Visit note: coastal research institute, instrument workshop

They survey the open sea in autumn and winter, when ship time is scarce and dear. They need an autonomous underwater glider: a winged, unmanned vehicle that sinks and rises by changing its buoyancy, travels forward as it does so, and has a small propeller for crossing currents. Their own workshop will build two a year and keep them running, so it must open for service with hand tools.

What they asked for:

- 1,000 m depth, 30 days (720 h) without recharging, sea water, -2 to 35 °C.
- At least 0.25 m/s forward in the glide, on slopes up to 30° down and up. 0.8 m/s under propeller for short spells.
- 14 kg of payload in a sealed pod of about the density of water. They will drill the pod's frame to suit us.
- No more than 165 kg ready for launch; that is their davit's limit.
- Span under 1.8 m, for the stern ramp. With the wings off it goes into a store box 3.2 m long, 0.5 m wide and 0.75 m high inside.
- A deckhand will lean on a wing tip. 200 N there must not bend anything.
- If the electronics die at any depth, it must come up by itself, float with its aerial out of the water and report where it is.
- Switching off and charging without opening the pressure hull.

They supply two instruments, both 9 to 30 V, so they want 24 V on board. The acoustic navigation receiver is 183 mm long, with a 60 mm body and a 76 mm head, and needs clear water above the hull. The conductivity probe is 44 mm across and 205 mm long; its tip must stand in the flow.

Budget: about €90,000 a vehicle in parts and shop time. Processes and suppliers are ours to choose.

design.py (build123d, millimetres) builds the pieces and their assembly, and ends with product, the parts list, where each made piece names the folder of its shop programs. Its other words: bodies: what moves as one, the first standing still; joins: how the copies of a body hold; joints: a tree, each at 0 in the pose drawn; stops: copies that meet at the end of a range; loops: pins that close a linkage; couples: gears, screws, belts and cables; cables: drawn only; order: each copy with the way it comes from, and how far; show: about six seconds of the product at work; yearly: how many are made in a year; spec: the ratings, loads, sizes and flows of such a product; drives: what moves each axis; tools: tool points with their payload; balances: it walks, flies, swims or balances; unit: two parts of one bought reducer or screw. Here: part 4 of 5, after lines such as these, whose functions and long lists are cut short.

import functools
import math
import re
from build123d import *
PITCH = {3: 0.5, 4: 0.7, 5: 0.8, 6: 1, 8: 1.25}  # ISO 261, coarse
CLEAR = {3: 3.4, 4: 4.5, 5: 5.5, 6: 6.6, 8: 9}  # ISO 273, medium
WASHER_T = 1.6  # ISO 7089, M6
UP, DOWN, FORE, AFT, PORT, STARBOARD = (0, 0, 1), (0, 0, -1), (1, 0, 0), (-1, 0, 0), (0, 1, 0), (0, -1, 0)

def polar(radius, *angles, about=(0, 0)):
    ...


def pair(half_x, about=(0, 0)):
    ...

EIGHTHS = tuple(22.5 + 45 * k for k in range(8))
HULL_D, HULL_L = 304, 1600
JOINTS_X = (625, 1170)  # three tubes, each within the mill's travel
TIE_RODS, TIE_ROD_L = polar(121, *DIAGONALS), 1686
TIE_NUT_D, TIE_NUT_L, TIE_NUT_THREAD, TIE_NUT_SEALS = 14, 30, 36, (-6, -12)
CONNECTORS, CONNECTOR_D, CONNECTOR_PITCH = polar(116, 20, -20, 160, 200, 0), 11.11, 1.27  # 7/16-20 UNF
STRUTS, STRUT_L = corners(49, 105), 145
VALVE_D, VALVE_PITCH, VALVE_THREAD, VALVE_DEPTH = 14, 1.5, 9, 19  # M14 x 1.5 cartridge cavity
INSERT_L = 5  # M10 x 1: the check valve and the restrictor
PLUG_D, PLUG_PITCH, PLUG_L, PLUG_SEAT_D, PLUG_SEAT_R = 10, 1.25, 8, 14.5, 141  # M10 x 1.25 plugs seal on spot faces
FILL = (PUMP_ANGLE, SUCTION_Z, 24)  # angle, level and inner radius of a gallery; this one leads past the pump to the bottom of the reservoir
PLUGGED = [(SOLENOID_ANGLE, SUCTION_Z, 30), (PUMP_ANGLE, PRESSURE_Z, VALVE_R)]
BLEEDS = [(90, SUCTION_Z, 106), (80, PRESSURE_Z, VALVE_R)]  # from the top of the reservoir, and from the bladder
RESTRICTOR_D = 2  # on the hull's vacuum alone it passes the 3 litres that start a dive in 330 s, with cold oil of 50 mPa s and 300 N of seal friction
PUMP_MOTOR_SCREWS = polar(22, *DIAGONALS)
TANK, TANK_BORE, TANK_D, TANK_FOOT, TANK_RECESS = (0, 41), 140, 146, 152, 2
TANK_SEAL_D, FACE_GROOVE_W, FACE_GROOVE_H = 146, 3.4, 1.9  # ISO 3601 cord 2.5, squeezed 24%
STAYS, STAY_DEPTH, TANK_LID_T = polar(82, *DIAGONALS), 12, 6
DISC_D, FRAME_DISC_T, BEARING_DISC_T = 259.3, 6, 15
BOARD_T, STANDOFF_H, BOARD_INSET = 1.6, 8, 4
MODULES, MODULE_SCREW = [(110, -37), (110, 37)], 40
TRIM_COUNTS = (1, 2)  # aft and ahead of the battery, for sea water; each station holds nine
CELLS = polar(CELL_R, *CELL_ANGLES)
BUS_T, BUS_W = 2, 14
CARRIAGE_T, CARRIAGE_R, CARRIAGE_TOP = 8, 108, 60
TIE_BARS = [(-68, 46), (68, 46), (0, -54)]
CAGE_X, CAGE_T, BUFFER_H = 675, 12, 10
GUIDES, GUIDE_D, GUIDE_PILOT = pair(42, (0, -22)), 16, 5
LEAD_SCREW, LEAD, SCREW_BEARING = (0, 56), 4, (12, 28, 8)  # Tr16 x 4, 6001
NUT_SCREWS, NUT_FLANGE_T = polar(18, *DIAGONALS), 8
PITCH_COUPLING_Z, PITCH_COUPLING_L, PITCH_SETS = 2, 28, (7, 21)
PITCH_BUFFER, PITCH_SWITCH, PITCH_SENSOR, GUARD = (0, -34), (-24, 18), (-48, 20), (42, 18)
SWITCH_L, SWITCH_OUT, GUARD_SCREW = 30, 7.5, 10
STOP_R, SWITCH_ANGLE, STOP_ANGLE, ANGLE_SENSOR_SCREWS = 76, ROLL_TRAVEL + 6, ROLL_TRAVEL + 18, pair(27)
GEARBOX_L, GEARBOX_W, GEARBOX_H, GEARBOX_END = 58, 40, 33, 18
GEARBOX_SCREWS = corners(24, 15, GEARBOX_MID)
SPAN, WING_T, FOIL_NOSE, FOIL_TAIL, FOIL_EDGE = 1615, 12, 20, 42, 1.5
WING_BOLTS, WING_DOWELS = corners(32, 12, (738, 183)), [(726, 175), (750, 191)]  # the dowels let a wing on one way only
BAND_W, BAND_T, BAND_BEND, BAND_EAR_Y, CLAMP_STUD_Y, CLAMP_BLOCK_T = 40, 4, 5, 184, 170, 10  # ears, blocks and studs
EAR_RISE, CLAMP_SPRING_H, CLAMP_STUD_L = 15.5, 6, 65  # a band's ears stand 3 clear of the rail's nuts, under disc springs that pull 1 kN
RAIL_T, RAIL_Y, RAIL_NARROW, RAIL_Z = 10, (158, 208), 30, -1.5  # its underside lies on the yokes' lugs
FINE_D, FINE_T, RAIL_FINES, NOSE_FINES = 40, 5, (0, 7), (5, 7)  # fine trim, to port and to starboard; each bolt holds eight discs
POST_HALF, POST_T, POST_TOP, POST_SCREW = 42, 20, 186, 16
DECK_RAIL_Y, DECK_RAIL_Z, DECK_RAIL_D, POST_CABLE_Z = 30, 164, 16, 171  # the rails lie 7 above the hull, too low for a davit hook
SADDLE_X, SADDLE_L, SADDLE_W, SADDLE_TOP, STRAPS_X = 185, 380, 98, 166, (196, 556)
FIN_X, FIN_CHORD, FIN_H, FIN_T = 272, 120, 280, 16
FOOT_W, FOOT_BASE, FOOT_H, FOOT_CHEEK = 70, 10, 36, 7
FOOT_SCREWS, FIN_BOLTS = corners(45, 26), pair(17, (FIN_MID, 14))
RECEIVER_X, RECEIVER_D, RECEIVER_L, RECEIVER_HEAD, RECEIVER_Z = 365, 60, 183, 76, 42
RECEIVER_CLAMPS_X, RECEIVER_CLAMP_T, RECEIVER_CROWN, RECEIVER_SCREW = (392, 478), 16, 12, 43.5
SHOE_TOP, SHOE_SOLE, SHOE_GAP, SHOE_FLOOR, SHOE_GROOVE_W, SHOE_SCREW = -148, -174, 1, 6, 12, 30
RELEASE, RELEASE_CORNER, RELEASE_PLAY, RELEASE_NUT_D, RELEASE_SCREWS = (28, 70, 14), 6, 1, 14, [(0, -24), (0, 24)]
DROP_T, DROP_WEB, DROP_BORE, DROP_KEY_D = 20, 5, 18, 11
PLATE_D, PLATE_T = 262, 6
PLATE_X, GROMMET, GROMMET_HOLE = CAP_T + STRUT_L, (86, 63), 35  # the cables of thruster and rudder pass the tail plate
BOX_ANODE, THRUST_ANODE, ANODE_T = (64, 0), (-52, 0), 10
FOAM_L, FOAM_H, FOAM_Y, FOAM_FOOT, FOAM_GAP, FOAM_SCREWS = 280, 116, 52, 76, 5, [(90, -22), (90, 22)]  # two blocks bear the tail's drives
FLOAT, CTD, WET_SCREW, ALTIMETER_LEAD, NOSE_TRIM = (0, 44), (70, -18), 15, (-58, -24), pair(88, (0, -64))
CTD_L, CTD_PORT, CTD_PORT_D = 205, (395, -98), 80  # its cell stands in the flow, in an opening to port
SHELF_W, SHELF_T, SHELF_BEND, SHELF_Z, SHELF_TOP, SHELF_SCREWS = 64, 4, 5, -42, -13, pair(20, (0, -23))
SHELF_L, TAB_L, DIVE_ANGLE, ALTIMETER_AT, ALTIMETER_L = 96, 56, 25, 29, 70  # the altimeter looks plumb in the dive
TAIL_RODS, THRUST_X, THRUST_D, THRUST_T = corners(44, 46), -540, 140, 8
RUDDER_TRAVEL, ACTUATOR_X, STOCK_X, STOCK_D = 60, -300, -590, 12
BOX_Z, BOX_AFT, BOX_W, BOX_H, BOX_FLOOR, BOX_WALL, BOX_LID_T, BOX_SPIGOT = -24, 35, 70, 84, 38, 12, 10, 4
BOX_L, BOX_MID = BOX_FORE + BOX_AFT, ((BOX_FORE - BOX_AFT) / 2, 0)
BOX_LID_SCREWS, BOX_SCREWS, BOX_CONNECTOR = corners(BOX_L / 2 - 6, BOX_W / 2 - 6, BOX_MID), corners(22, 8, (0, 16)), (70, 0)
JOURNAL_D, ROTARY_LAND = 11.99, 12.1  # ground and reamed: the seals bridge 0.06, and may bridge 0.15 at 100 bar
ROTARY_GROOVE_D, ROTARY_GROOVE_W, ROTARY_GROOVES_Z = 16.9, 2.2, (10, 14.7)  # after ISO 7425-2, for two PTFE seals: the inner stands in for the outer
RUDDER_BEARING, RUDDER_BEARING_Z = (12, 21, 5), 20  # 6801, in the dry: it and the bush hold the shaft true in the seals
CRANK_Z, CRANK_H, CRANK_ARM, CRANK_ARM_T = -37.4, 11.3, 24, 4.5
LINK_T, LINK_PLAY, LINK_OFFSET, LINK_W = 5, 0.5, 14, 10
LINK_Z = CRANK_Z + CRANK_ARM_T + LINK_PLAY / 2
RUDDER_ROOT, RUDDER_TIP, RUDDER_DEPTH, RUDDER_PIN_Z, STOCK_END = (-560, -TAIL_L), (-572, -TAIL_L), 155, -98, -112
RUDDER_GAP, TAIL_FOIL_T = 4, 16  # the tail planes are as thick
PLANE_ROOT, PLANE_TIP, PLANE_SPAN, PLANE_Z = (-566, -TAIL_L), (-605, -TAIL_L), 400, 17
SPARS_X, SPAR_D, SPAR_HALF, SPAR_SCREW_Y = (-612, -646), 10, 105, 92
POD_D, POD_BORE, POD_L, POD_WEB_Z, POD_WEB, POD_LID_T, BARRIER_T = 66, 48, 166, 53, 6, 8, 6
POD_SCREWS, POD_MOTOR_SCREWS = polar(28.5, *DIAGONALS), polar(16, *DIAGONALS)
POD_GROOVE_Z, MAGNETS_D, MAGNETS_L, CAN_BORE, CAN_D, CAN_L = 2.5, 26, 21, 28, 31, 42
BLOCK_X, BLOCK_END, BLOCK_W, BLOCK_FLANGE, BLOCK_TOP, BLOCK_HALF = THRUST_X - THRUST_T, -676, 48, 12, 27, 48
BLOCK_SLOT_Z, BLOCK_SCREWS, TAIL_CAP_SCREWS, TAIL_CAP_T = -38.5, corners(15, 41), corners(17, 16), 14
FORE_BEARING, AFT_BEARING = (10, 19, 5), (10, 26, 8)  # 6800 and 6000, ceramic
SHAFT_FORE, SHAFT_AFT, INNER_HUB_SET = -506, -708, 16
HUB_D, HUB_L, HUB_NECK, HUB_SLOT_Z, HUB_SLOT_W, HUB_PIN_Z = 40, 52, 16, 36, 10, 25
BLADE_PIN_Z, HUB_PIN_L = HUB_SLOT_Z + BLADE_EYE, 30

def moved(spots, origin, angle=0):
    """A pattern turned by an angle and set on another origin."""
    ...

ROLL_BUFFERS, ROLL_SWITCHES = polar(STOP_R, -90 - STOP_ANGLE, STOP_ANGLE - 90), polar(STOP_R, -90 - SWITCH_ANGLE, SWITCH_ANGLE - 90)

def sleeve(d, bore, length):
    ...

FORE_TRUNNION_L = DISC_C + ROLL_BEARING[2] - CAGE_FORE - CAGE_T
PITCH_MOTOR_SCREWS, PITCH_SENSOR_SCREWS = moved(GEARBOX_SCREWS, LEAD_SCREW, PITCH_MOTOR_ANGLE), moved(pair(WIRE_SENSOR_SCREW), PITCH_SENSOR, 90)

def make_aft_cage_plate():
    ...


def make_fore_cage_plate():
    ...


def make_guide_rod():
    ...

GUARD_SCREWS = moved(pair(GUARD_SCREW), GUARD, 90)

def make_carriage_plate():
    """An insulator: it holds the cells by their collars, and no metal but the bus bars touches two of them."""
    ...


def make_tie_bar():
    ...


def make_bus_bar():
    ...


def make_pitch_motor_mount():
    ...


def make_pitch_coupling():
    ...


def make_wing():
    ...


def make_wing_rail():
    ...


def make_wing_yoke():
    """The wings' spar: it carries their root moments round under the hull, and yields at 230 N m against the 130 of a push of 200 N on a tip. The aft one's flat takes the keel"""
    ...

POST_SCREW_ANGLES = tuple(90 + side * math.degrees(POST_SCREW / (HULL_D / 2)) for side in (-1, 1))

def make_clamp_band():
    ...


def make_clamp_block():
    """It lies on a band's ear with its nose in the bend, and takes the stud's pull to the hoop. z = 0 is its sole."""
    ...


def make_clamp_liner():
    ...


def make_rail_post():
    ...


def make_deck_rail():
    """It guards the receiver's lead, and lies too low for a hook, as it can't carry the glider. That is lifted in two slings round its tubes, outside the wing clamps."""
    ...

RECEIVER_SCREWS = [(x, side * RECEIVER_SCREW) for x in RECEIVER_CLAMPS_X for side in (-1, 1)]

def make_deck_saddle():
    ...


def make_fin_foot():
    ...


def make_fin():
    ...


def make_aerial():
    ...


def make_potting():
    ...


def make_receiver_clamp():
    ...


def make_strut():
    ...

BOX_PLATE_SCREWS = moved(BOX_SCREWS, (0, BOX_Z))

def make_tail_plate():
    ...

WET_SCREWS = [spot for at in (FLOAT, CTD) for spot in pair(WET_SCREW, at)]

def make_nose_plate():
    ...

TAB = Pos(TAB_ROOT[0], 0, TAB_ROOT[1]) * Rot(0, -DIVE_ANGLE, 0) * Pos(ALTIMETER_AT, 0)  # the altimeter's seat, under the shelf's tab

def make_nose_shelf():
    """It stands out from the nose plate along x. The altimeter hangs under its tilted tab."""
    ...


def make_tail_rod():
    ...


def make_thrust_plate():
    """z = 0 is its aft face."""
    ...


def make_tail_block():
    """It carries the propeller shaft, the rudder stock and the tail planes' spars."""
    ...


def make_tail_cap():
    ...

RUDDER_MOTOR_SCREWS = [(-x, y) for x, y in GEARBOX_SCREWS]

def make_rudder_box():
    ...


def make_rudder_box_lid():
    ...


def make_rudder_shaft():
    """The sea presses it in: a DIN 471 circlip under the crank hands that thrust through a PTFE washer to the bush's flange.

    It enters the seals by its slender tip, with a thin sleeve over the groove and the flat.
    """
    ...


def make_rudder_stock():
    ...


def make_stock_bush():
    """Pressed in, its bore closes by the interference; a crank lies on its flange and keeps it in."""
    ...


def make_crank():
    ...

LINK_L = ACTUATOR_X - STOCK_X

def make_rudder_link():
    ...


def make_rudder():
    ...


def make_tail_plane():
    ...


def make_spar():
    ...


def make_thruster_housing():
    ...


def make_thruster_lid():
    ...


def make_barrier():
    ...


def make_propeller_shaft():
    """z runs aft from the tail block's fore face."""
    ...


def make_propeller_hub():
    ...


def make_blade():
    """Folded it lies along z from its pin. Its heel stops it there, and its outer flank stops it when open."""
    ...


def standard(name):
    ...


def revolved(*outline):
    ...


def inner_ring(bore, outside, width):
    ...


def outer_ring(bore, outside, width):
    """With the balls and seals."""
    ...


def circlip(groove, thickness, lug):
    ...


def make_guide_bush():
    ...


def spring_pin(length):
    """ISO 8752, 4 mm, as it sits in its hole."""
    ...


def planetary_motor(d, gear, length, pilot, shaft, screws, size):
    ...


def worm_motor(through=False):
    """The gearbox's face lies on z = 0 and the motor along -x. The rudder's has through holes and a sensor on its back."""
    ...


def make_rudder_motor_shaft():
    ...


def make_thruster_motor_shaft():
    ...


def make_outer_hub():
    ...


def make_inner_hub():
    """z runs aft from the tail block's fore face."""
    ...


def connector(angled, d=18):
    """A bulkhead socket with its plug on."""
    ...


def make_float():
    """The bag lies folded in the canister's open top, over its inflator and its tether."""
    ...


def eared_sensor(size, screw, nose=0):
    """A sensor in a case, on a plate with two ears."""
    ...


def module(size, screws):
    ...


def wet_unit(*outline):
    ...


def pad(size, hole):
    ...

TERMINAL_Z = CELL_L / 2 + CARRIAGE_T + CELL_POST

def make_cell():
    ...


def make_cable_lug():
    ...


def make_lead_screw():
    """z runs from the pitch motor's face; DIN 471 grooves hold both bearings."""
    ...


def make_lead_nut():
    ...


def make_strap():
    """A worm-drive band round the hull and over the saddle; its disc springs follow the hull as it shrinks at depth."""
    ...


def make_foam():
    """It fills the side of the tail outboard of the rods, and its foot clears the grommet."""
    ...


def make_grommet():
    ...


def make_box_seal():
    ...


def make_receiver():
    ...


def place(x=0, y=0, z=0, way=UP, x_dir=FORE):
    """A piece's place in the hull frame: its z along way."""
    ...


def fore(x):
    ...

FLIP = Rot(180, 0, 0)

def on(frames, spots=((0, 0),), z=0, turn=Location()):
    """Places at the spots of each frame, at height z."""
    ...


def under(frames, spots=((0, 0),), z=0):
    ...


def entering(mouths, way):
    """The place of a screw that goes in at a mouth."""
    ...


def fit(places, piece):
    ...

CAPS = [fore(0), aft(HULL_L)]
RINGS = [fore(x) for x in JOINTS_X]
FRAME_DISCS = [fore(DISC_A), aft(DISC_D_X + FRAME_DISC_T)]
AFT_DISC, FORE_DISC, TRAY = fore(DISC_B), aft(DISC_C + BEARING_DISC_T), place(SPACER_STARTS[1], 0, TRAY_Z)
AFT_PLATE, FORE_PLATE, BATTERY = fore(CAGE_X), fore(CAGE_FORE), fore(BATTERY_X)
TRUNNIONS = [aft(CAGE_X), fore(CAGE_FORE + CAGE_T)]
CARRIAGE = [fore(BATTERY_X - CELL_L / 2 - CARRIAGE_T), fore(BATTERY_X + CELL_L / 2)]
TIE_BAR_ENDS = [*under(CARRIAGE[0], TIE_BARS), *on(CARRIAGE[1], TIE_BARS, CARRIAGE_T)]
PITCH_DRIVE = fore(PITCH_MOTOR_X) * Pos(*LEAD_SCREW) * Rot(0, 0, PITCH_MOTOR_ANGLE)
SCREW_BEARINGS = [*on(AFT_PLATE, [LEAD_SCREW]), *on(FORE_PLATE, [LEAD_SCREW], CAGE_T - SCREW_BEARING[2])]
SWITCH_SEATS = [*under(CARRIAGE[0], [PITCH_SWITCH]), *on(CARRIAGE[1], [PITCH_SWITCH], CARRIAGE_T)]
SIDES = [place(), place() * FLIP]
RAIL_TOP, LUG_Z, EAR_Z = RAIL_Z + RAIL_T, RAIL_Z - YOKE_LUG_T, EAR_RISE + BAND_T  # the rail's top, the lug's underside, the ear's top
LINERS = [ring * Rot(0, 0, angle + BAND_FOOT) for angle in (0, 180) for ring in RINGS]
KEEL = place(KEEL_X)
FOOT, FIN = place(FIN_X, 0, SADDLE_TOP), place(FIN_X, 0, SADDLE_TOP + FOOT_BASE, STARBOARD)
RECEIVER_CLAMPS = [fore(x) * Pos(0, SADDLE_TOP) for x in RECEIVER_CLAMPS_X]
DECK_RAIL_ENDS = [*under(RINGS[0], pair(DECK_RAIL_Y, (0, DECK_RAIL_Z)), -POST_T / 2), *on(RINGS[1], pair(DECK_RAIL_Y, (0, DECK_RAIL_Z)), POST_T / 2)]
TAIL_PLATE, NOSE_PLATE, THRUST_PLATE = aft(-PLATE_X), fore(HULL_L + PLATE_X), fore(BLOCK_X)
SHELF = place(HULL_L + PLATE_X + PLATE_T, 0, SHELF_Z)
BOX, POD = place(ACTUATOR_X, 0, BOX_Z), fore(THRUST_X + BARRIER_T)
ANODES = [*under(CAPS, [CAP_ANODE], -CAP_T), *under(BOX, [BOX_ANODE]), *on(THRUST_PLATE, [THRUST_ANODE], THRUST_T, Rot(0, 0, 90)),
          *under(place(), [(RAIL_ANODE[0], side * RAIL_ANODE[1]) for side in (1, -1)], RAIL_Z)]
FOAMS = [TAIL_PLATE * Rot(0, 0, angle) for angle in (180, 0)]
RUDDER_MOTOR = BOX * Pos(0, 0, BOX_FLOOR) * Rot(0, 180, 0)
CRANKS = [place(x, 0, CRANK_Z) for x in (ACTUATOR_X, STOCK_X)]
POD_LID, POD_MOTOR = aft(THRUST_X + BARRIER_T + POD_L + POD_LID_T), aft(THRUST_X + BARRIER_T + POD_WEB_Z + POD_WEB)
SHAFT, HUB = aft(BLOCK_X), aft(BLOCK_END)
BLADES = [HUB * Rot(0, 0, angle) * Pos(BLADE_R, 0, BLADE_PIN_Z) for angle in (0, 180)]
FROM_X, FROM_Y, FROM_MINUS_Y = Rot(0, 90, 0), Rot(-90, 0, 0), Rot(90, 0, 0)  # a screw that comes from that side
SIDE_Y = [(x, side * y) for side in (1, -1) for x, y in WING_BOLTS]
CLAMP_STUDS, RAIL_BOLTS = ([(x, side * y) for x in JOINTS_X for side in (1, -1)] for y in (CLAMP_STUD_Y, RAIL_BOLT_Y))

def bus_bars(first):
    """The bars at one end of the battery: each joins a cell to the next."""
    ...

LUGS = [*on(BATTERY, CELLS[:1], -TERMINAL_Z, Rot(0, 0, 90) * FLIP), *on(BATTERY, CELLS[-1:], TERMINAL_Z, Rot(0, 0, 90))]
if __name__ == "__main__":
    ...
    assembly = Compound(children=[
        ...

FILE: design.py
        TRUNNIONS[1] * Pos(0, 0, FORE_TRUNNION_L - 3) * standard("Roll magnet"),  # Roll magnet-1
        FORE_DISC * FLIP * eared_sensor((44, 44, 12), ANGLE_SENSOR_SCREWS[1][0], nose=2),  # Roll encoder-1
        *fit(under(FORE_DISC, ANGLE_SENSOR_SCREWS, -3), "Angle sensor screw"),  # Angle sensor screw
        FORE_PLATE * Pos(0, -STOP_R) * standard("Stop pin"),  # Stop pin-1
        *fit([*on(FORE_DISC, ROLL_BUFFERS, BEARING_DISC_T), *on(AFT_PLATE, [PITCH_BUFFER], CAGE_T), *under(FORE_PLATE, [PITCH_BUFFER])], revolved((0, -10), (4, -10), (4, 0), (16, 0), (16, BUFFER_H), (0, BUFFER_H))),  # Rubber buffer
        *fit([*on(FORE_DISC, ROLL_SWITCHES, BEARING_DISC_T + 1.5), *on(SWITCH_SEATS, z=SWITCH_OUT)], revolved((0, -SWITCH_L), (8, -SWITCH_L), (8, 0), (0, 0))),  # Limit switch
        *fit([*under(FORE_DISC, ROLL_SWITCHES), *SWITCH_SEATS], "Switch nut"),  # Switch nut
        # Pitch axis
        AFT_PLATE * make_aft_cage_plate(),  # Aft cage plate-1

        FORE_PLATE * make_fore_cage_plate(),  # Fore cage plate-1
        *fit(on(AFT_PLATE, GUIDES, CAGE_T), make_guide_rod()),  # Guide rod
        *fit([*under(AFT_PLATE, GUIDES), *on(FORE_PLATE, GUIDES, CAGE_T)], "Guide rod screw"),  # Guide rod screw
        PITCH_DRIVE * make_pitch_motor_mount(),  # Pitch motor mount-1
        *fit(on(AFT_PLATE, PITCH_MOTOR_SCREWS, CAGE_T), "Pitch motor screw"),  # Pitch motor screw
        PITCH_DRIVE * Pos(0, 0, PITCH_COUPLING_Z) * make_pitch_coupling(),  # Pitch coupling-1
        *fit([PITCH_DRIVE * Pos(9, 0, PITCH_COUPLING_Z + z) * FROM_X for z in PITCH_SETS], "Pitch set screw"),  # Pitch set screw
        PITCH_DRIVE * make_lead_screw(),  # Lead screw-1
        *fit(SCREW_BEARINGS, outer_ring(*SCREW_BEARING)),  # Screw bearing outer ring
        *fit(SCREW_BEARINGS, inner_ring(*SCREW_BEARING)),  # Screw bearing inner ring
        *fit([SCREW_BEARINGS[0] * FLIP, SCREW_BEARINGS[1] * Pos(0, 0, SCREW_BEARING[2])], circlip(11.5, 1, 3.3)),  # Screw circlip
        *fit(on(CARRIAGE[0], [LEAD_SCREW], CARRIAGE_T), make_lead_nut()),  # Lead nut
        *fit(on(CARRIAGE[0], moved(NUT_SCREWS, LEAD_SCREW), CARRIAGE_T + NUT_FLANGE_T), "Lead nut screw"),  # Lead nut screw
        *fit(CARRIAGE, make_carriage_plate()),  # Carriage plate
        *fit([*under(CARRIAGE[0], GUIDES), *on(CARRIAGE[1], GUIDES, CARRIAGE_T)], make_guide_bush()),  # Guide bush
        *fit(on(CARRIAGE[0], TIE_BARS, CARRIAGE_T), make_tie_bar()),  # Tie bar
        *fit(TIE_BAR_ENDS, "Tie bar washer"),  # Tie bar washer
        *fit(on(TIE_BAR_ENDS, z=WASHER_T), "Tie bar screw"),  # Tie bar screw
        *fit(on(BATTERY, CELLS), make_cell()),  # Battery cell
        *fit([*bus_bars(1), *bus_bars(0)], make_bus_bar()),  # Bus bar
        *fit(LUGS, make_cable_lug()),  # Cable lug
        *fit([*under(BATTERY, CELLS, -TERMINAL_Z - BUS_T), *on(BATTERY, CELLS, TERMINAL_Z + BUS_T)], "Terminal screw"),  # Terminal screw
        CARRIAGE[0] * Pos(*GUARD, CARRIAGE_T) * Rot(0, 0, 90) * module((36, 34, 110), pair(GUARD_SCREW)),  # Battery guard-1
        *fit(under(CARRIAGE[0], GUARD_SCREWS), "Guard screw"),  # Guard screw
        # Wings and deck
        *fit(RINGS, make_wing_yoke()),  # Wing yoke
        *fit(RINGS, make_clamp_band()),  # Clamp band
        *fit(LINERS, make_clamp_liner()),  # Clamp liner
        *fit([Pos(0, 0, RAIL_Z + RAIL_T / 2) * side for side in SIDES], make_wing_rail()),  # Wing rail
        *fit(on(place(), CLAMP_STUDS, LUG_Z + CLAMP_STUD_L), "Clamp stud"),  # Clamp stud
        *fit(on(place(), CLAMP_STUDS, RAIL_TOP), "Rail nut"),  # Rail nut
        *fit(on(place(), RAIL_BOLTS, RAIL_TOP), "Rail bolt"),  # Rail bolt
        *fit(under(place(), RAIL_BOLTS, LUG_Z), "Rail bolt nut"),  # Rail bolt nut
        *fit([place(x, z=EAR_Z, x_dir=x_dir) for x in JOINTS_X for x_dir in (FORE, AFT)], make_clamp_block()),  # Clamp block
        *fit([*on(place(), CLAMP_STUDS, EAR_Z + CLAMP_BLOCK_T), *under(KEEL, z=SHOE_SOLE - DROP_WEB)], sleeve(16, 8.2, CLAMP_SPRING_H)),  # Disc spring stack
        *fit(on(place(), CLAMP_STUDS, EAR_Z + CLAMP_BLOCK_T + CLAMP_SPRING_H), "Clamp nut"),  # Clamp nut
        *fit([Pos(0, 0, RAIL_TOP + WING_T / 2) * side for side in SIDES], make_wing()),  # Wing
        *fit(on(place(), [(x, side * y) for side in (1, -1) for x, y in WING_DOWELS], RAIL_Z), "Wing dowel"),  # Wing dowel
        *fit(on(place(), SIDE_Y, RAIL_TOP + WING_T), "Wing bolt"),  # Wing bolt
        *fit(under(place(), SIDE_Y, RAIL_Z), "Wing nut"),  # Wing nut
        *fit(RINGS, make_rail_post()),  # Rail post
        *fit([ring * entering([(*polar(HULL_D / 2 + 0.1, angle)[0], 0)], (*polar(1, angle)[0], 0)) for ring in RINGS for angle in POST_SCREW_ANGLES], "Post screw"),  # Post screw
        *fit(on(RINGS[0], pair(DECK_RAIL_Y, (0, DECK_RAIL_Z)), POST_T / 2), make_deck_rail()),  # Deck rail
        *fit(DECK_RAIL_ENDS, "Deck rail washer"),  # Deck rail washer
        *fit([end * Pos(0, 0, WASHER_T) for end in DECK_RAIL_ENDS], "Deck rail screw"),  # Deck rail screw
        place() * make_deck_saddle(),  # Deck saddle-1
        *fit([fore(x) for x in STRAPS_X], make_strap()),  # Band clamp
        FOOT * make_fin_foot(),  # Fin foot-1
        *fit(on(FOOT, FOOT_SCREWS, FOOT_BASE), "Foot screw"),  # Foot screw
        FIN * make_fin(),  # Fin-1
        FIN * make_aerial(),  # Aerial-1
        FIN * make_potting(),  # Aerial potting-1
        *fit(on(FIN, FIN_BOLTS, FIN_T / 2 + FOOT_CHEEK + 0.1), "Fin bolt"),  # Fin bolt
        *fit(under(FIN, FIN_BOLTS, -FIN_T / 2 - FOOT_CHEEK - 0.1), "Fin nut"),  # Fin nut
        *fit(RECEIVER_CLAMPS, make_receiver_clamp()),  # Receiver clamp
        *fit(on(place(), RECEIVER_SCREWS, SADDLE_TOP + RECEIVER_Z), "Receiver screw"),  # Receiver screw
        *fit(on(RECEIVER_CLAMPS, [(0, RECEIVER_Z + RECEIVER_D / 2 + RECEIVER_CROWN)], turn=FROM_Y), "Receiver set screw"),  # Receiver set screw
        fore(RECEIVER_X) * Pos(0, SADDLE_TOP + RECEIVER_Z) * make_receiver(),  # Acoustic receiver-1
        # Frames under the fairings, and the wet sensors
        *fit(on(CAPS, STRUTS, -PLATE_X), make_strut()),  # Strut
        *fit(under(CAPS, STRUTS, -PLATE_X - PLATE_T), "Strut screw"),  # Strut screw
        TAIL_PLATE * make_tail_plate(),  # Tail plate-1
        *fit([*on(TAIL_PLATE, pair(GROMMET[0], (0, GROMMET[1]))), *on(NOSE_PLATE, [ALTIMETER_LEAD])], make_grommet()),  # Grommet
        *fit(on(FOAMS, z=PLATE_T), make_foam()),  # Buoyancy block
        *fit(under(FOAMS, FOAM_SCREWS), "Buoyancy block screw"),  # Buoyancy block screw
        NOSE_PLATE * make_nose_plate(),  # Nose plate-1
        *fit(ANODES, pad((44, 20, ANODE_T), CLEAR[6])),  # Anode
        *fit(on(ANODES, z=ANODE_T), "Anode screw"),  # Anode screw
        place(HULL_L) * make_float(),  # Emergency float-1
        NOSE_PLATE * Pos(*CTD, PLATE_T) * wet_unit((44, 0), (44, 110), (16, 114), (16, CTD_L), (0, CTD_L)),  # CTD probe-1
        SHELF * make_nose_shelf(),  # Nose shelf-1
        *fit(under(NOSE_PLATE, SHELF_SCREWS), "Shelf screw"),  # Shelf screw
        *fit(on(NOSE_PLATE, SHELF_SCREWS, PLATE_T + SHELF_T), "Shelf nut"),  # Shelf nut
        SHELF * TAB * Rot(0, 0, 90) * FLIP * wet_unit((50, 0), (50, ALTIMETER_L - 4), (42, ALTIMETER_L), (0, ALTIMETER_L)),  # Altimeter-1
        *fit([*under(NOSE_PLATE, WET_SCREWS), *on(SHELF * TAB * Rot(0, 0, 90), pair(WET_SCREW), SHELF_T)], "Wet sensor screw"),  # Wet sensor screw
        *fit(on(TAIL_PLATE, TAIL_RODS, PLATE_T), make_tail_rod()),  # Tail rod
        *fit([*under(TAIL_PLATE, TAIL_RODS), *under(THRUST_PLATE, TAIL_RODS)], "Tail rod screw"),  # Tail rod screw
        THRUST_PLATE * make_thrust_plate(),  # Thrust plate-1
        place() * make_tail_block(),  # Tail block-1
        *fit(on(THRUST_PLATE, BLOCK_SCREWS, THRUST_T), "Block screw"),  # Block screw
        HUB * make_tail_cap(),  # Tail cap-1
        *fit(on(HUB, TAIL_CAP_SCREWS, TAIL_CAP_T), "Tail cap screw"),  # Tail cap screw
        # Rudder axis and tail planes
        BOX * make_rudder_box(),  # Rudder box-1
        *fit(under(TAIL_PLATE, BOX_PLATE_SCREWS), "Box screw"),  # Box screw
        BOX * Pos(*BOX_MID, BOX_H + 1.25 - FACE_GROOVE_H) * make_box_seal(),  # Box O-ring-1
        BOX * Pos(0, 0, BOX_H) * make_rudder_box_lid(),  # Rudder box lid-1
        *fit(on(BOX, BOX_LID_SCREWS, BOX_H + BOX_LID_T), "Box lid screw"),  # Box lid screw
        *fit([BOX * Pos(*BOX_CONNECTOR, BOX_H + BOX_LID_T) * Rot(0, 0, 180), POD_LID * FLIP * Rot(0, 0, 180)], connector(True)),  # Angled connector
        RUDDER_MOTOR * worm_motor(through=True),  # Rudder motor-1
        RUDDER_MOTOR * make_rudder_motor_shaft(),  # Rudder motor shaft-1
        *fit(on(BOX, RUDDER_MOTOR_SCREWS, BOX_FLOOR + GEARBOX_H), "Rudder motor screw"),  # Rudder motor screw
        BOX * make_rudder_shaft(),  # Rudder shaft-1
        *fit([BOX * Pos(0, 0, z + 0.1) for z in ROTARY_GROOVES_Z], sleeve(14, JOURNAL_D, ROTARY_GROOVE_W - 0.1)),  # Rotary seal
        *fit([BOX * Pos(0, 0, z + ROTARY_GROOVE_W / 2) for z in ROTARY_GROOVES_Z], "Energiser O-ring"),  # Energiser O-ring
        BOX * Pos(0, 0, RUDDER_BEARING_Z) * outer_ring(*RUDDER_BEARING),  # Rudder bearing outer ring-1
        BOX * Pos(0, 0, RUDDER_BEARING_Z) * inner_ring(*RUDDER_BEARING),  # Rudder bearing inner ring-1
        *fit([BOX * FLIP, place(STOCK_X, 0, BOX_Z) * FLIP, place(STOCK_X, 0, BLOCK_SLOT_Z)], make_stock_bush()),  # Stock bush
        *fit(CRANKS, make_crank()),  # Rudder crank
        *fit(on(CRANKS, z=CRANK_H), sleeve(18, STOCK_D + 0.2, 1)),  # Thrust washer
        CRANKS[0] * FLIP * circlip(11.5, 1, 3.3),  # Rudder shaft circlip-1
        *fit(on(CRANKS, [(0, -11)], CRANK_H / 2, FROM_MINUS_Y), "Crank set screw"),  # Crank set screw
        *fit(on(CRANKS, [(0, CRANK_ARM)], CRANK_ARM_T), revolved((0, -4.4), (4, -4.4), (4, 0), (5, 0), (5, LINK_T + LINK_PLAY), (8, LINK_T + LINK_PLAY), (8, LINK_T + LINK_PLAY + 2), (0, LINK_T + LINK_PLAY + 2))),  # Link shoulder screw
        place(STOCK_X + LINK_L / 2, CRANK_ARM, LINK_Z) * make_rudder_link(),  # Rudder link-1
        place(STOCK_X) * make_rudder_stock(),  # Rudder stock-1
        place(way=PORT) * make_rudder(),  # Rudder-1
        place(STOCK_X, -TAIL_FOIL_T / 2, RUDDER_PIN_Z, PORT) * spring_pin(TAIL_FOIL_T),  # Rudder pin-1
        *fit([place(x, 0, PLANE_Z, PORT, AFT) for x in SPARS_X], make_spar()),  # Spar
        *fit([place(x, 0, BLOCK_TOP) for x in SPARS_X], "Spar set screw"),  # Spar set screw
        *fit([Pos(0, 0, PLANE_Z) * side for side in SIDES], make_tail_plane()),  # Tail plane
        *fit([place(SPARS_X[0], side * SPAR_SCREW_Y, PLANE_Z + TAIL_FOIL_T / 2) for side in (1, -1)], "Spar screw"),  # Spar screw
        # Thruster and folding propeller
        POD * make_thruster_housing(),  # Thruster housing-1
        fore(THRUST_X) * make_barrier(),  # Pressure barrier-1
        POD_LID * make_thruster_lid(),  # Thruster lid-1
        *fit([frame * Pos(0, 0, flange + POD_GROOVE_Z + FACE_GROOVE_W / 2) for frame, flange in ((fore(THRUST_X), BARRIER_T), (POD_LID, POD_LID_T))], "Thruster O-ring"),  # Thruster O-ring
        *fit(under(THRUST_PLATE, POD_SCREWS), "Barrier screw"),  # Barrier screw
        *fit(under(POD_LID, POD_SCREWS), "Thruster lid screw"),  # Thruster lid screw
        POD_MOTOR * planetary_motor(42, 26, 88, 25, 8, POD_MOTOR_SCREWS, 4),  # Thruster motor-1
        POD_MOTOR * make_thruster_motor_shaft(),  # Thruster motor shaft-1
        *fit(on(POD_MOTOR, POD_MOTOR_SCREWS, POD_WEB), "Thruster motor screw"),  # Thruster motor screw
        POD_MOTOR * Pos(0, 0, 5) * make_outer_hub(),  # Outer magnetic hub-1
        POD_MOTOR * Pos(0, 0, 21) * standard("Outer hub screw"),  # Outer hub screw-1
        SHAFT * make_inner_hub(),  # Inner magnetic hub-1
        SHAFT * Pos(0, 10, -INNER_HUB_SET) * FROM_Y * standard("Inner hub set screw"),  # Inner hub set screw-1
        SHAFT * make_propeller_shaft(),  # Propeller shaft-1
        SHAFT * outer_ring(*FORE_BEARING),  # Fore shaft bearing outer ring-1
        SHAFT * inner_ring(*FORE_BEARING),  # Fore shaft bearing inner ring-1
        HUB * FLIP * outer_ring(*AFT_BEARING),  # Aft shaft bearing outer ring-1
        HUB * FLIP * inner_ring(*AFT_BEARING),  # Aft shaft bearing inner ring-1
        HUB * make_propeller_hub(),  # Propeller hub-1
        HUB * Pos(0, -HUB_PIN_L / 2, HUB_PIN_Z) * FROM_Y * spring_pin(HUB_PIN_L),  # Hub pin-1
        *fit(BLADES, make_blade()),  # Propeller blade
        *fit(on(BLADES, [(0, -HUB_PIN_L / 2)], turn=FROM_Y), spring_pin(HUB_PIN_L)),  # Blade pin
    ])


# The product


def copies(name, count=1, lot=0):
    """The names of a piece's copies; lot picks the second, third... set of so many."""
    return [f"{name}-{lot * count + k + 1}" for k in range(count)]


def one(*names, number=1):
    return [f"{name}-{number}" for name in names]


def point(frame, x=0, y=0, z=0):
    return [round(v, 2) for v in (frame * Pos(x, y, z)).position]


def heading(frame, way=UP):
    return [round(v, 4) for v in (frame * Pos(way)).position - frame.position]


def male(d, pitch, length):
    return [{"male": True, "d": d, "pitch": pitch, "from": [0, 0, 0], "to": [0, 0, -length]}]


def female(d, spots, z0, z1):
    return [{"male": False, "d": d, "pitch": PITCH[d], "from": [x, y, z0], "to": [x, y, z1]} for x, y in spots]


def unit(name, material, finish, grams, threads=()):
    return {"bought": name, "material": material, "finish": finish, "grams": grams, **({"threads": list(threads)} if threads else {})}


ALUMINIUM, SHEET, STAINLESS, ACETAL, LAMINATE = "aluminium 6061-T6", "aluminium 5052-H32", "stainless steel 316", "acetal (POM)", "phenolic laminate"
PALE, ORANGE, BLACK, WHITE = "light grey anodised aluminium", "#ff7a3c plastic", "black plastic", "#e6e0cf plastic"
MADE = {
    (ALUMINIUM, PALE): ["Stern tube", "Centre tube", "Bow tube", "Joining ring", "Nose plate", "Stern reservoir barrel", "Bow reservoir barrel", "Wing rail", "Wing yoke", "Clamp block", "Strut", "Tail plate",
                        "Tail rod", "Thrust plate", "Tail block", "Thruster housing", "Thruster lid"],
    ("aluminium 7075-T6", PALE): ["End cap", "Deck rail", "Rudder box", "Rudder box lid"],
    (ALUMINIUM, "aluminium"): ["Bell housing", "Reservoir lid", "Engine bay spacer", "Tray bay spacer", "Battery bay spacer", "Payload bay spacer", "Frame disc", "Aft bearing disc", "Fore bearing disc", "Bearing cap",
                               "Worm bracket", "Worm bearing cap", "Aft cage plate", "Fore cage plate", "Pitch motor mount", "Tie bar"],
    (SHEET, PALE): ["Clamp band", "Nose shelf"],
    (SHEET, "aluminium"): ["Electronics tray"],
    ("stainless steel 303", "stainless steel"): ["Pump coupling", "Aft trunnion", "Fore trunnion", "Worm", "Pitch coupling"],
    ("hardened shaft steel", "steel"): ["Guide rod"],
    (STAINLESS, "stainless steel"): ["Tie nut", "Drop weight", "Nose weight", "Trim disc", "Rudder shaft", "Rudder crank", "Rudder stock", "Spar", "Propeller shaft", "Propeller hub"],
    ("ASA", ORANGE): ["Nose fairing shell", "Lower nose fairing shell", "Upper tail fairing shell", "Lower tail fairing shell"],
    (ACETAL, WHITE): ["Reservoir piston", "Bladder base", "Rail post", "Deck saddle", "Receiver clamp", "Tail cap", "Stock bush", "Keel shoe"],
    (ACETAL, BLACK): ["Fin foot"],
    ("PVC", BLACK): ["Fin"],
    (LAMINATE, "brown plastic"): ["Carriage plate"],
    (LAMINATE, "#c4c7c4 paint"): ["Wing", "Rudder", "Tail plane"],
    ("rubber NBR", "black rubber"): ["Stern oil bladder", "Bow oil bladder"],
    ("rubber EPDM", "black rubber"): ["Clamp liner"],
    ("FR4", "green"): ["Actuator board", "Controller board"],
    ("mild steel S235", "zinc steel"): ["Trim weight"],
    ("phosphor bronze", "bronze"): ["Worm wheel", "Rudder link"],
    ("copper", "copper"): ["Bus bar"],
    ("titanium grade 2", "titanium"): ["Pressure barrier"],
    ("PA12", "white plastic"): ["Propeller blade"],
    ("PA12", ORANGE): ["Float hatch"],
}
PUMP_NAME = "cartridge plunger pump 1.1 ml a turn, 130 bar"
PUMP_MOTOR_NAME = "planetary gear motor 56 mm, 24 V, 15:1, 470 rpm, 2.5 N m, 6.5 A, with suppressor"
WORM_MOTOR_NAME = "worm gear motor 24 V 100 rpm, 0.65 N m, 58 x 40, shaft 8 mm, with suppressor"
RUDDER_MOTOR_NAME = "worm gear motor 24 V 2 rpm, 3.5 N m, 58 x 40, with absolute encoder and suppressor"
THRUSTER_MOTOR_NAME = "planetary gear motor 42 mm, 24 V, 720 rpm, 0.53 N m, 2.4 A, with encoder and suppressor"
LEAD_SCREW_NAME = "trapezoidal lead screw Tr16 x 4 with flanged bronze nut, ends machined"
COUPLING_NAME = "permanent magnet coupling 0.9 N m, inner hub encapsulated"
DRAW_WIRE_NAME = "draw-wire absolute encoder 250 mm, 0 to 3.3 V, with M3 end stud"
BOUGHT = {
    "Coaxial connector": unit("coaxial bulkhead connector 7/16-20, 50 ohm, to 3 GHz, 1000 m, with moulded plug", STAINLESS, "black rubber", 50, male(CONNECTOR_D, CONNECTOR_PITCH, 12)),
    "Main switch": unit("bulkhead rotary switch 7/16-20, two poles, dry contacts, 30 V 1 A, 1000 m", STAINLESS, "red plastic", 70, male(CONNECTOR_D, CONNECTOR_PITCH, 12)),
    "Hull relief valve": unit("pressure relief valve for subsea housings M10 x 1, opens outward at 0.3 bar, 1000 m", STAINLESS, "stainless steel", 28, male(10, 1, 10)),
    "Harness connector": unit("rectangular connector, 30 signal and 2 power poles of 10 A, flanged socket with keyed, latching plug", "PA6", "grey plastic", 35),
    "Bulkhead connector": unit("wet-mate bulkhead connector 7/16-20, 8 pins, 10 A, with keyed plug", STAINLESS, "black rubber", 60, male(CONNECTOR_D, CONNECTOR_PITCH, 12)),
    "Angled connector": unit("wet-mate bulkhead connector 7/16-20, 8 pins, 10 A, with keyed angled plug", STAINLESS, "black rubber", 45, male(CONNECTOR_D, CONNECTOR_PITCH, 12)),
    "Vacuum plug": unit("vacuum port plug M10 x 1 with seal", STAINLESS, "stainless steel", 11, male(10, 1, 10)),
    "Blanking plug": unit("collar screw plug M10 x 1 with captive nitrile seal, 400 bar", STAINLESS, "stainless steel", 11, male(10, 1, 10)),
    "Depth sensor": unit("bulkhead pressure sensor M10 x 1 with seal, 0 to 160 bar, 0.25%, 3.3 V", STAINLESS, "stainless steel", 24, male(10, 1, 10)),
    "Bonding spring": {**unit("screw-on earthing contact spring 7 x 0.3, 17 high, tinned", "beryllium copper", "tin", 0.4), "flexible": True},
    "Gallery plug": unit("collar screw plug M10 x 1.25 with captive nitrile seal, 400 bar", STAINLESS, "stainless steel", 10, male(PLUG_D, PLUG_PITCH, PLUG_L)),
    "Fill valve": unit("screw-in filling check valve M10 x 1.25 with collar seal and sealing screw, 400 bar", STAINLESS, "stainless steel", 10, male(PLUG_D, PLUG_PITCH, PLUG_L)),
    "Bleed valve": unit("screw-in bleed valve M10 x 1.25 with collar seal and sealing screw, 400 bar", STAINLESS, "stainless steel", 9, male(PLUG_D, PLUG_PITCH, PLUG_L)),
    "Check valve": unit("screw-in check valve M10 x 1 with collar seal, 250 bar", STAINLESS, "stainless steel", 8, male(10, 1, INSERT_L)),
    "Restrictor": unit(f"screw-in orifice M10 x 1, bore {RESTRICTOR_D}, 250 bar", STAINLESS, "stainless steel", 8, male(10, 1, INSERT_L)),
    "Solenoid valve": unit("2/2 cartridge solenoid valve M14 x 1.5 with collar seal, 24 V 0.5 A, holds at 0.2 A, closed at rest, 210 bar", "steel", "black plastic", 210, male(VALVE_D, VALVE_PITCH, VALVE_THREAD - 1)),
    "Relief valve": unit("cartridge relief valve M14 x 1.5 with collar seal, 130 bar", "steel", "zinc steel", 55, male(VALVE_D, VALVE_PITCH, VALVE_THREAD - 1)),
    "Oil pump": unit(PUMP_NAME, "steel", "steel", 270),
    "Oil pump shaft": unit(PUMP_NAME, "steel", "steel", 12),
    "Pump motor": unit(PUMP_MOTOR_NAME, "steel and zinc", "grey zinc steel", 1550, female(5, PUMP_MOTOR_SCREWS, 0, -10)),
    "Pump motor shaft": unit(PUMP_MOTOR_NAME, "steel", "steel", 45),
    "Draw-wire encoder": unit(DRAW_WIRE_NAME, "PA6", BLACK, 45),
    "Draw-wire end stud": unit(DRAW_WIRE_NAME, "brass", "nickel", 1, male(3, 0.5, 6)),  # the wire from the encoder to its stud isn't drawn
    "Standoff": unit("hexagon standoff M3 x 8, male and female", "brass", "nickel", 1.5, male(3, 0.5, 5) + female(3, [(0, 0)], STANDOFF_H, STANDOFF_H - 6)),
    "Modem": unit("satellite and radio modem with position receiver, 5 V, outside aerial", "aluminium", "aluminium", 170, female(3, pair(MODULE_SCREW), 0, 6)),
    "Emergency controller": unit("emergency ascent timer with its own supply, arming input, depth input, two firing outputs and a standby feed for a modem", "ABS", "red plastic", 210, female(3, pair(MODULE_SCREW), 0, 6)),
    "Compass": unit("compass and attitude sensor, 5 V, serial", "aluminium", "red anodised aluminium", 25),
    "Leak probe": unit("leak probe, two contacts", "PA6", "blue plastic", 3),
    "Roll bearing outer ring": {"bought": "BEARING 6005"}, "Roll bearing inner ring": {"bought": "BEARING 6005"},
    "Worm bearing outer ring": {"bought": "BEARING 608"}, "Worm bearing inner ring": {"bought": "BEARING 608"},
    "Screw bearing outer ring": {"bought": "BEARING 6001"}, "Screw bearing inner ring": {"bought": "BEARING 6001"},
    "Rudder bearing outer ring": {"bought": "BEARING 6801"}, "Rudder bearing inner ring": {"bought": "BEARING 6801"},
    "Rotary seal": unit("carbon-filled PTFE rotary seal ring for a 12 shaft and a 16.9 x 2.2 groove, 300 bar", "PTFE", BLACK, 0.2),
    **{f"{end} shaft bearing {ring} ring": {"bought": f"BEARING {number}", "material": "zirconia ceramic", "finish": "white ceramic"} for end, number in (("Fore", 6800), ("Aft", 6000)) for ring in ("outer", "inner")},
    "Wheel key": unit("parallel key DIN 6885 A 6 x 6 x 20", "steel C45", "steel", 5),
    "Wheel circlip": unit("shaft circlip DIN 471 22 x 1.2", "spring steel", "blackened steel", 1.5),
    "Worm circlip": unit("shaft circlip DIN 471 8 x 0.8", "spring steel", "blackened steel", 0.2),
    "Screw circlip": unit("shaft circlip DIN 471 12 x 1", "spring steel", "blackened steel", 0.5),
    "Rudder shaft circlip": unit("shaft circlip DIN 471 12 x 1, stainless", STAINLESS, "stainless steel", 0.5),
    "Rudder pin": unit("slotted spring pin ISO 8752 4 x 16, stainless", STAINLESS, "stainless steel", 0.9),
    **dict.fromkeys(("Hub pin", "Blade pin"), unit("slotted spring pin ISO 8752 4 x 30, stainless", STAINLESS, "stainless steel", 1.8)),
    "Worm gear motor": unit(WORM_MOTOR_NAME, "zinc alloy", "zinc alloy", 390, female(4, GEARBOX_SCREWS, 0, -6)),
    "Worm gear motor shaft": unit(WORM_MOTOR_NAME, "steel", "steel", 18),
    "Roll encoder": unit("magnetic absolute encoder, on axis, 12 bit, 0 to 3.3 V", "PA6", BLACK, 30),
    "Rubber buffer": unit("rubber buffer 16 x 10 with M4 stud", "rubber NR", "black rubber", 5, male(4, 0.7, 10)),
    "Limit switch": unit("inductive limit switch M8 x 1, flush, 3 mm on all metals, 10 to 30 V, NPN, normally closed", "brass", "nickel", 10, male(8, 1, SWITCH_L)),
    "Lead screw": unit(LEAD_SCREW_NAME, "steel C45", "steel", 660),
    "Lead nut": unit(LEAD_SCREW_NAME, "bronze", "bronze", 160),
    "Guide bush": unit("flanged plain bush 16 x 18 x 12, flange 24, plastic", "PA6", "dark grey plastic", 1.2),
    "Battery cell": unit("lithium-ion battery cell stick 3.6 V 70 Ah, 46 x 240", "nickel steel", "blue plastic", 1100, [t for side in (1, -1) for t in female(5, [(0, 0)], side * TERMINAL_Z, side * (TERMINAL_Z - 8))]),
    "Cable lug": unit("ring terminal M5, 4 mm2", "copper", "tin", 3),
    "Battery guard": unit("protection and balancing module for 7 lithium cells with thermistor, 20 A fuse, and sense leads fused at their tags", "aluminium", "black anodised aluminium", 160, female(3, pair(GUARD_SCREW), 0, 6)),
    "Band clamp": {**unit("constant-tension worm-drive band clamp 12 x 0.8, 300 to 330, A4, nylon-coated", STAINLESS, "stainless steel", 105), "flexible": True},
    "Bladder clamp": {**unit("worm-drive hose clamp DIN 3017 9 x 0.7, 190 to 210, A4, smooth band", STAINLESS, "stainless steel", 45), "flexible": True},
    "Disc spring stack": unit("six disc springs DIN 2093 A 16 x 8.2 x 0.9 in series, stainless, 7.5 free, 1000 N at 6", STAINLESS, "stainless steel", 6),
    "Thrust washer": unit("glass-filled PTFE thrust washer 12.2 x 18 x 1", "PTFE", "white plastic", 0.3),
    "Buoyancy block": unit(f"syntactic buoyancy block {FOAM_L} x {FOAM_H}, tapered, 0.4 kg a litre, 1000 m, with two M6 inserts", "epoxy", "yellow plastic", 660, female(6, FOAM_SCREWS, 0, 18)),
    "Weight release": unit("burn-wire ballast release with M8 nut, holds 4 kN, 24 V, 1000 m", ACETAL, BLACK, 70, female(8, [(0, 0)], 1 - SHOE_FLOOR, 10) + female(5, RELEASE_SCREWS, 0, 12)),
    "Aerial potting": unit("two-part epoxy potting resin, black", "epoxy", BLACK, 30),
    "Aerial": unit("potted satellite and radio aerial", "epoxy", BLACK, 9),
    "Acoustic receiver": unit("acoustic navigation receiver, potted, 1000 m, 9 to 30 V", "polyurethane", "#e8dcb8 plastic", 800),
    "Grommet": unit("rubber grommet for a 35 mm hole, 35 x 28, 6 mm panel", "rubber EPDM", "black rubber", 7),
    "Anode": unit("zinc anode 44 x 20 x 10", "zinc", "zinc", 60),
    "Emergency float": unit("emergency float, packed in an open canister, with gas cartridge, 24 V inflator, 15 m tether and satellite beacon", "coated fabric in PA6", "yellow plastic", 1200,
                            [{"male": False, "d": 5, "pitch": PITCH[5], "from": [PLATE_X + PLATE_T, *spot], "to": [PLATE_X + PLATE_T + 12, *spot]} for spot in pair(WET_SCREW, FLOAT)]),
    "CTD probe": unit("conductivity, temperature and pressure probe, 1000 m, 9 to 30 V", "titanium", "titanium", 400, female(5, pair(WET_SCREW), 0, 12)),
    "Altimeter": unit("acoustic altimeter, 1000 m, 9 to 30 V", ACETAL, BLACK, 240, female(5, pair(WET_SCREW), 0, 12)),
    "Box O-ring": unit("O-ring 105 x 2.5", "rubber NBR", "black rubber", 2),
    "Rudder motor": unit(RUDDER_MOTOR_NAME, "zinc alloy", "zinc alloy", 410),

    "Rudder motor shaft": unit(RUDDER_MOTOR_NAME, "steel", "steel", 15),
    "Link shoulder screw": unit("low-head shoulder screw M4 x 4.4, shoulder 5 x 5.5, A4", STAINLESS, "stainless steel", 2, male(4, 0.7, 4.4)),
    "Thruster motor": unit(THRUSTER_MOTOR_NAME, "steel and zinc", "grey zinc steel", 480, female(4, POD_MOTOR_SCREWS, 0, -8)),
    "Thruster motor shaft": unit(THRUSTER_MOTOR_NAME, "steel", "steel", 14, female(3, [(0, 0)], 18, 11)),
    "Outer magnetic hub": unit(COUPLING_NAME, "steel", "nickel", 230),
    "Inner magnetic hub": unit(COUPLING_NAME, "NdFeB magnet in stainless steel 316", "stainless steel", 105, [{"male": False, "d": 4, "pitch": 0.7, "from": [0, 10, -INNER_HUB_SET], "to": [0, 5, -INNER_HUB_SET]}]),
}


PLANNED = {
    "End cap": {"threads": female(6, moved(STAYS, TANK), 0, -STAY_DEPTH - 2)},
    "Tie nut": {"threads": female(8, [(0, 0)], -TIE_NUT_L, TIE_NUT_THREAD - TIE_NUT_L)},
    "Wing yoke": {"threads": [{"male": False, "d": 8, "pitch": PITCH[8], "from": [x, RAIL_Z, 0], "to": [x, LUG_Z, 0]} for x in (-CLAMP_STUD_Y, CLAMP_STUD_Y)]},
}


def standard_entry(size):
    if size.startswith("ORING"):
        return {"bought": size, "material": "rubber NBR", "finish": "black rubber"}
    return {"bought": size} if size.startswith("MAGNET") else {"bought": size, "material": STAINLESS, "finish": "stainless steel"}


def put(names, way=None, travel=70):
    return {"put": names, **({"from": list(way), "travel": travel} if way else {})}


def group(name, *steps):
    return {"group": name, "steps": list(steps)}


def opened(names):
    """Rings that are spread or squeezed to reach their seats."""
    return {"put": names, "in_place": "opened"}


def bond(k, way):
    return [put(copies("Bonding spring", 1, k), way), put(copies("Bonding screw", 1, k), way)]


def engine(k):
    """A buoyancy engine on its end cap: 0 at the stern, 1 at the bow."""
    end, inside, outside = ("Stern", "Bow")[k], heading(CAPS[k]), heading(CAPS[k], DOWN)
    its = lambda name, count=1: copies(name, count, k)
    fittings = (copies("Bulkhead connector", 3) + one("Coaxial connector", "Main switch", "Hull relief valve", "Depth sensor"), copies("Bulkhead connector", 8)[3:] + one("Vacuum plug", "Blanking plug"))[k]
    in_rim = lambda name, galleries: [put([plug], heading(CAPS[k], (*polar(1, angle)[0], 0)), 25) for plug, (angle, z, radius) in zip(its(name, len(galleries)), galleries)]
    return [
        group(f"{end} pump drive", put(its("Bell housing")), put(its("Pump motor") + its("Pump motor shaft"), inside), put(its("Pump motor screw", 4), outside, 90), put(its("Pump coupling"), outside, 90),
              put(its("Pump set screw", 2)[1:], heading(CAPS[k], FORE), 45)),
        group(f"{end} piston", put(its("Reservoir piston")), opened(its("Piston O-ring")), put(its("Draw-wire end stud"), inside)),
        group(f"{end} pump", put(its("Oil pump") + its("Oil pump shaft")), opened(its("Pump O-ring") + its("Pump nose O-ring"))),
        *[group(f"{end} {valve.lower()}", put(its(valve)), opened([seal])) for valve, seal in zip(("Solenoid valve", "Relief valve"), its("Valve O-ring", 2))],
        group(f"{end} bladder base", put(its("Bladder base")), put(its("Base O-ring"), inside)),
        group(f"{end} engine", put(its("End cap")), opened(its("Hull O-ring", 2)),
              *in_rim("Gallery plug", PLUGGED), *in_rim("Fill valve", [FILL]), *in_rim("Bleed valve", BLEEDS), *bond(k, inside),
              put(its("Check valve") + its("Restrictor") + fittings, outside, 30), put([f"@{end} solenoid valve"], inside), put([f"@{end} relief valve"], inside),
              put(its("Leak probe"), inside), put(its("Leak probe screw"), inside), put(its("Anode"), outside), put(its("Anode screw"), outside),
              put([f"@{end} pump"], inside), put([f"@{end} pump drive"], inside), put(its("Bell screw", 2), inside, 240), put(its("Pump set screw", 2)[:1], heading(CAPS[k], FORE), 45),
              put(its("Barrel O-ring"), inside, 230), put(one(f"{end} reservoir barrel"), inside, 230), put([f"@{end} piston"], inside, 200), put(copies(f"{end} stay", 4), inside, 290),
              put(its("Reservoir lid"), inside), put(its("Stay nut", 4), inside), put(its("Draw-wire encoder"), inside), put(its("Wire sensor screw", 2), inside),
              *[put(["Harness connector-2"], inside), put(copies("Harness screw", 2, 1), inside)] * k,
              put([f"@{end} bladder base"], outside), put(its("Bladder screw", 6), outside, 110), opened(one(f"{end} oil bladder")), {"put": its("Bladder clamp"), "in_place": "wound"}),
        # Filling, on the bench: both sides are drawn down to 5 mbar at the bleed valves, and the weighed charge of filtered, degassed ISO VG 10 oil is let in at the fill valve.
        # It is pumped out and let back until no bubble comes; the reservoir is bled with the engine level, the bladder with it hanging. The oil isn't drawn
        # In the hull's vacuum, less 300 N of seal friction, the pump's inlet then has 0.4 bar absolute of solid oil, and needs 0.15 to fill.
    ]


def frame_disc(k):
    way = heading(FRAME_DISCS[k], DOWN)
    return [put(copies("Frame disc", 1, k)), put(copies("Standoff", 4, k), way), put(copies("Actuator board", 1, k), way), put(copies("Board screw", 4, k), way)]


def carriage_end(k):
    way = (AFT, FORE)[k]
    return group(("aft carriage end", "fore carriage end")[k], put(copies("Carriage plate", 1, k)), put(copies("Guide bush", 2, k), way), put([f"Limit switch-{3 + k}"], way), put([f"Switch nut-{3 + k}"], way))


def band(k):
    screws = [put([screw], (0, *polar(-1, angle)[0]), 25) for screw, angle in zip(copies("Post screw", 2, k), POST_SCREW_ANGLES)]
    return group(f"band {k + 1}", put(copies("Clamp band", 1, k)), put(copies("Rail post", 1, k), UP), *screws, put(copies("Clamp liner", 1, k), DOWN, 160))


def yoke(k):
    return group(f"yoke {k + 1}", put(copies("Wing yoke", 1, k)), put(copies("Clamp liner", 1, k + 2), UP, 160), put(copies("Clamp stud", 2, k), UP))


def rail(k):
    return group(f"rail {k + 1}", put(copies("Wing rail", 1, k)), put(copies("Wing dowel", 2, k), UP), put(copies("Anode", 1, k + 4), DOWN), put(copies("Anode screw", 1, k + 4), DOWN))


def fairing_screws(k):
    return [put([screw], heading(CAPS[k], (*polar(1, angle)[0], 0)), 25) for screw, angle in zip(copies("Fairing screw", 8, k), EIGHTHS)]


def stacked(name, counts, k, way):
    """The plates or discs of one trim station, one after the other."""
    return [put([copy], way, 120) for copy in copies(name, sum(counts[:k + 1]))[sum(counts[:k]):]]


def trim(k, way):
    return [*stacked("Trim weight", TRIM_COUNTS, k, way), put(copies("Trim nut", 2, k), way, 120)]


def fine_trim(k, way):
    return [put(copies("Fine trim bolt", 1, k), [-v for v in way]), *stacked("Trim disc", RAIL_FINES + NOSE_FINES, k, way), put(copies("Fine trim nut", 1, k), way)]


def tie_nuts(k, way):
    return [put([f"@tie nut {4 * k + n + 1}"], way, 150) for n in range(4)]


def rings(bearing, number=1):
    return one(f"{bearing} outer ring", f"{bearing} inner ring", number=number)


ALONG_RODS = TIE_ROD_L + 20
ORDER = [
    *engine(0), *engine(1), carriage_end(0), carriage_end(1),
    group("cage", put(["@aft carriage end"]), put(["Draw-wire end stud-3"], AFT), put(one("Lead nut", "Lead screw"), FORE, 200), put(copies("Lead nut screw", 4), FORE, 400), put(one("Battery guard"), FORE, 400), put(copies("Guard screw", 2), AFT, 170),
          put(copies("Tie bar", 3), FORE, 400), put(copies("Tie bar washer", 3), AFT, 180), put(copies("Tie bar screw", 3), AFT, 180), put(copies("Battery cell", 7), FORE, 400), put(["@fore carriage end"], FORE, 170),
          put(copies("Tie bar washer", 3, 1), FORE, 170), put(copies("Tie bar screw", 3, 1), FORE, 170),
          put(copies("Bus bar", 3) + one("Cable lug"), AFT, 160), put(copies("Terminal screw", 7), AFT, 170), put(copies("Bus bar", 3, 1) + ["Cable lug-2"], FORE, 160), put(copies("Terminal screw", 7, 1), FORE, 170),
          put(copies("Guide rod", 2), FORE, 520), put(one("Aft cage plate"), AFT), put(copies("Guide rod screw", 2), AFT), put(["Rubber buffer-3"], FORE, 12), put(rings("Screw bearing"), AFT), opened(one("Screw circlip")),
          put(one("Fore cage plate"), FORE), put(copies("Guide rod screw", 2, 1), FORE), put(["Rubber buffer-4"], AFT, 12), put(rings("Screw bearing", 2), FORE), opened(["Screw circlip-2"]), put(one("Stop pin"), FORE),
          put(one("Pitch coupling"), AFT), put(["Pitch set screw-2"], heading(PITCH_DRIVE, FORE), 30), put(one("Pitch motor mount"), AFT), put(one("Worm gear motor", "Worm gear motor shaft", number=2), AFT),
          put(copies("Pitch motor screw", 4), FORE, 60), put(["Pitch set screw-1"], heading(PITCH_DRIVE, FORE), 30), put(["Draw-wire encoder-3"], AFT, 100), put(copies("Wire sensor screw", 2, 2), AFT, 100),
          put(one("Aft trunnion"), AFT, 100), put(copies("Trunnion screw", 4), AFT, 160), put(one("Fore trunnion"), FORE), put(copies("Trunnion screw", 4, 1), FORE), put(one("Roll magnet"), FORE)),
    group("roll drive", put(one("Worm bracket")), put(rings("Worm bearing"), STARBOARD), put(one("Worm"), PORT, 120), opened(one("Worm circlip")), put(one("Worm bearing cap"), STARBOARD), put(copies("Worm cap screw", 2), STARBOARD),
          put(one("Worm gear motor", "Worm gear motor shaft"), PORT), put(copies("Roll motor screw", 4), STARBOARD, 20), put(one("Worm set screw"), AFT, 30)),
    group("roll axis", put(one("Aft bearing disc")), put(rings("Roll bearing"), FORE), put(one("Bearing cap"), FORE), put(copies("Bearing cap screw", 4), FORE), put(["@cage"], FORE), put(one("Wheel key"), UP, 130),
          put(one("Worm wheel"), AFT), opened(one("Wheel circlip")), put(["@roll drive"], DOWN, 200), put(copies("Bracket screw", 4), AFT), put(copies("Trim screw", 2), FORE, 140), *trim(0, AFT)),
    group("fore bearing", put(one("Fore bearing disc")), put(rings("Roll bearing", 2), AFT), put(copies("Rubber buffer", 2), AFT), put(copies("Limit switch", 2), FORE), put(copies("Switch nut", 2), FORE),
          put(one("Roll encoder"), FORE), put(copies("Angle sensor screw", 2), FORE), put(copies("Trim screw", 2, 1), AFT, 140), *trim(1, FORE)),
    group("stern disc", *frame_disc(0)), group("bow disc", *frame_disc(1), put(one("Compass"), AFT), put(copies("Compass screw", 2), AFT), put(one("Harness connector"), FORE), put(copies("Harness screw", 2), FORE)),
    group("tray", put(one("Electronics tray")), put(one("Modem", "Emergency controller"), DOWN), put(copies("Module screw", 4), UP), put(copies("Standoff", 28)[8:], UP)),
    *[group(f"ring {k + 1}", put(copies("Joining ring", 1, k)), opened(copies("Hull O-ring", 4, k + 1)), *bond(2 * k + 2, AFT), *bond(2 * k + 3, FORE)) for k in range(2)],
    *[group(f"tie nut {k + 1}", put(copies("Tie nut", 1, k)), opened(copies("Tie nut O-ring", 2, k))) for k in range(8)],
    put(["@Stern engine"]), put(copies("Tie rod", 4), FORE, 400), *tie_nuts(0, AFT),
    put(copies("Engine bay spacer", 4), FORE, ALONG_RODS), put(["@stern disc"], FORE, ALONG_RODS), put(copies("Tray bay spacer", 4), FORE, ALONG_RODS), put(["@roll axis"], FORE, ALONG_RODS),
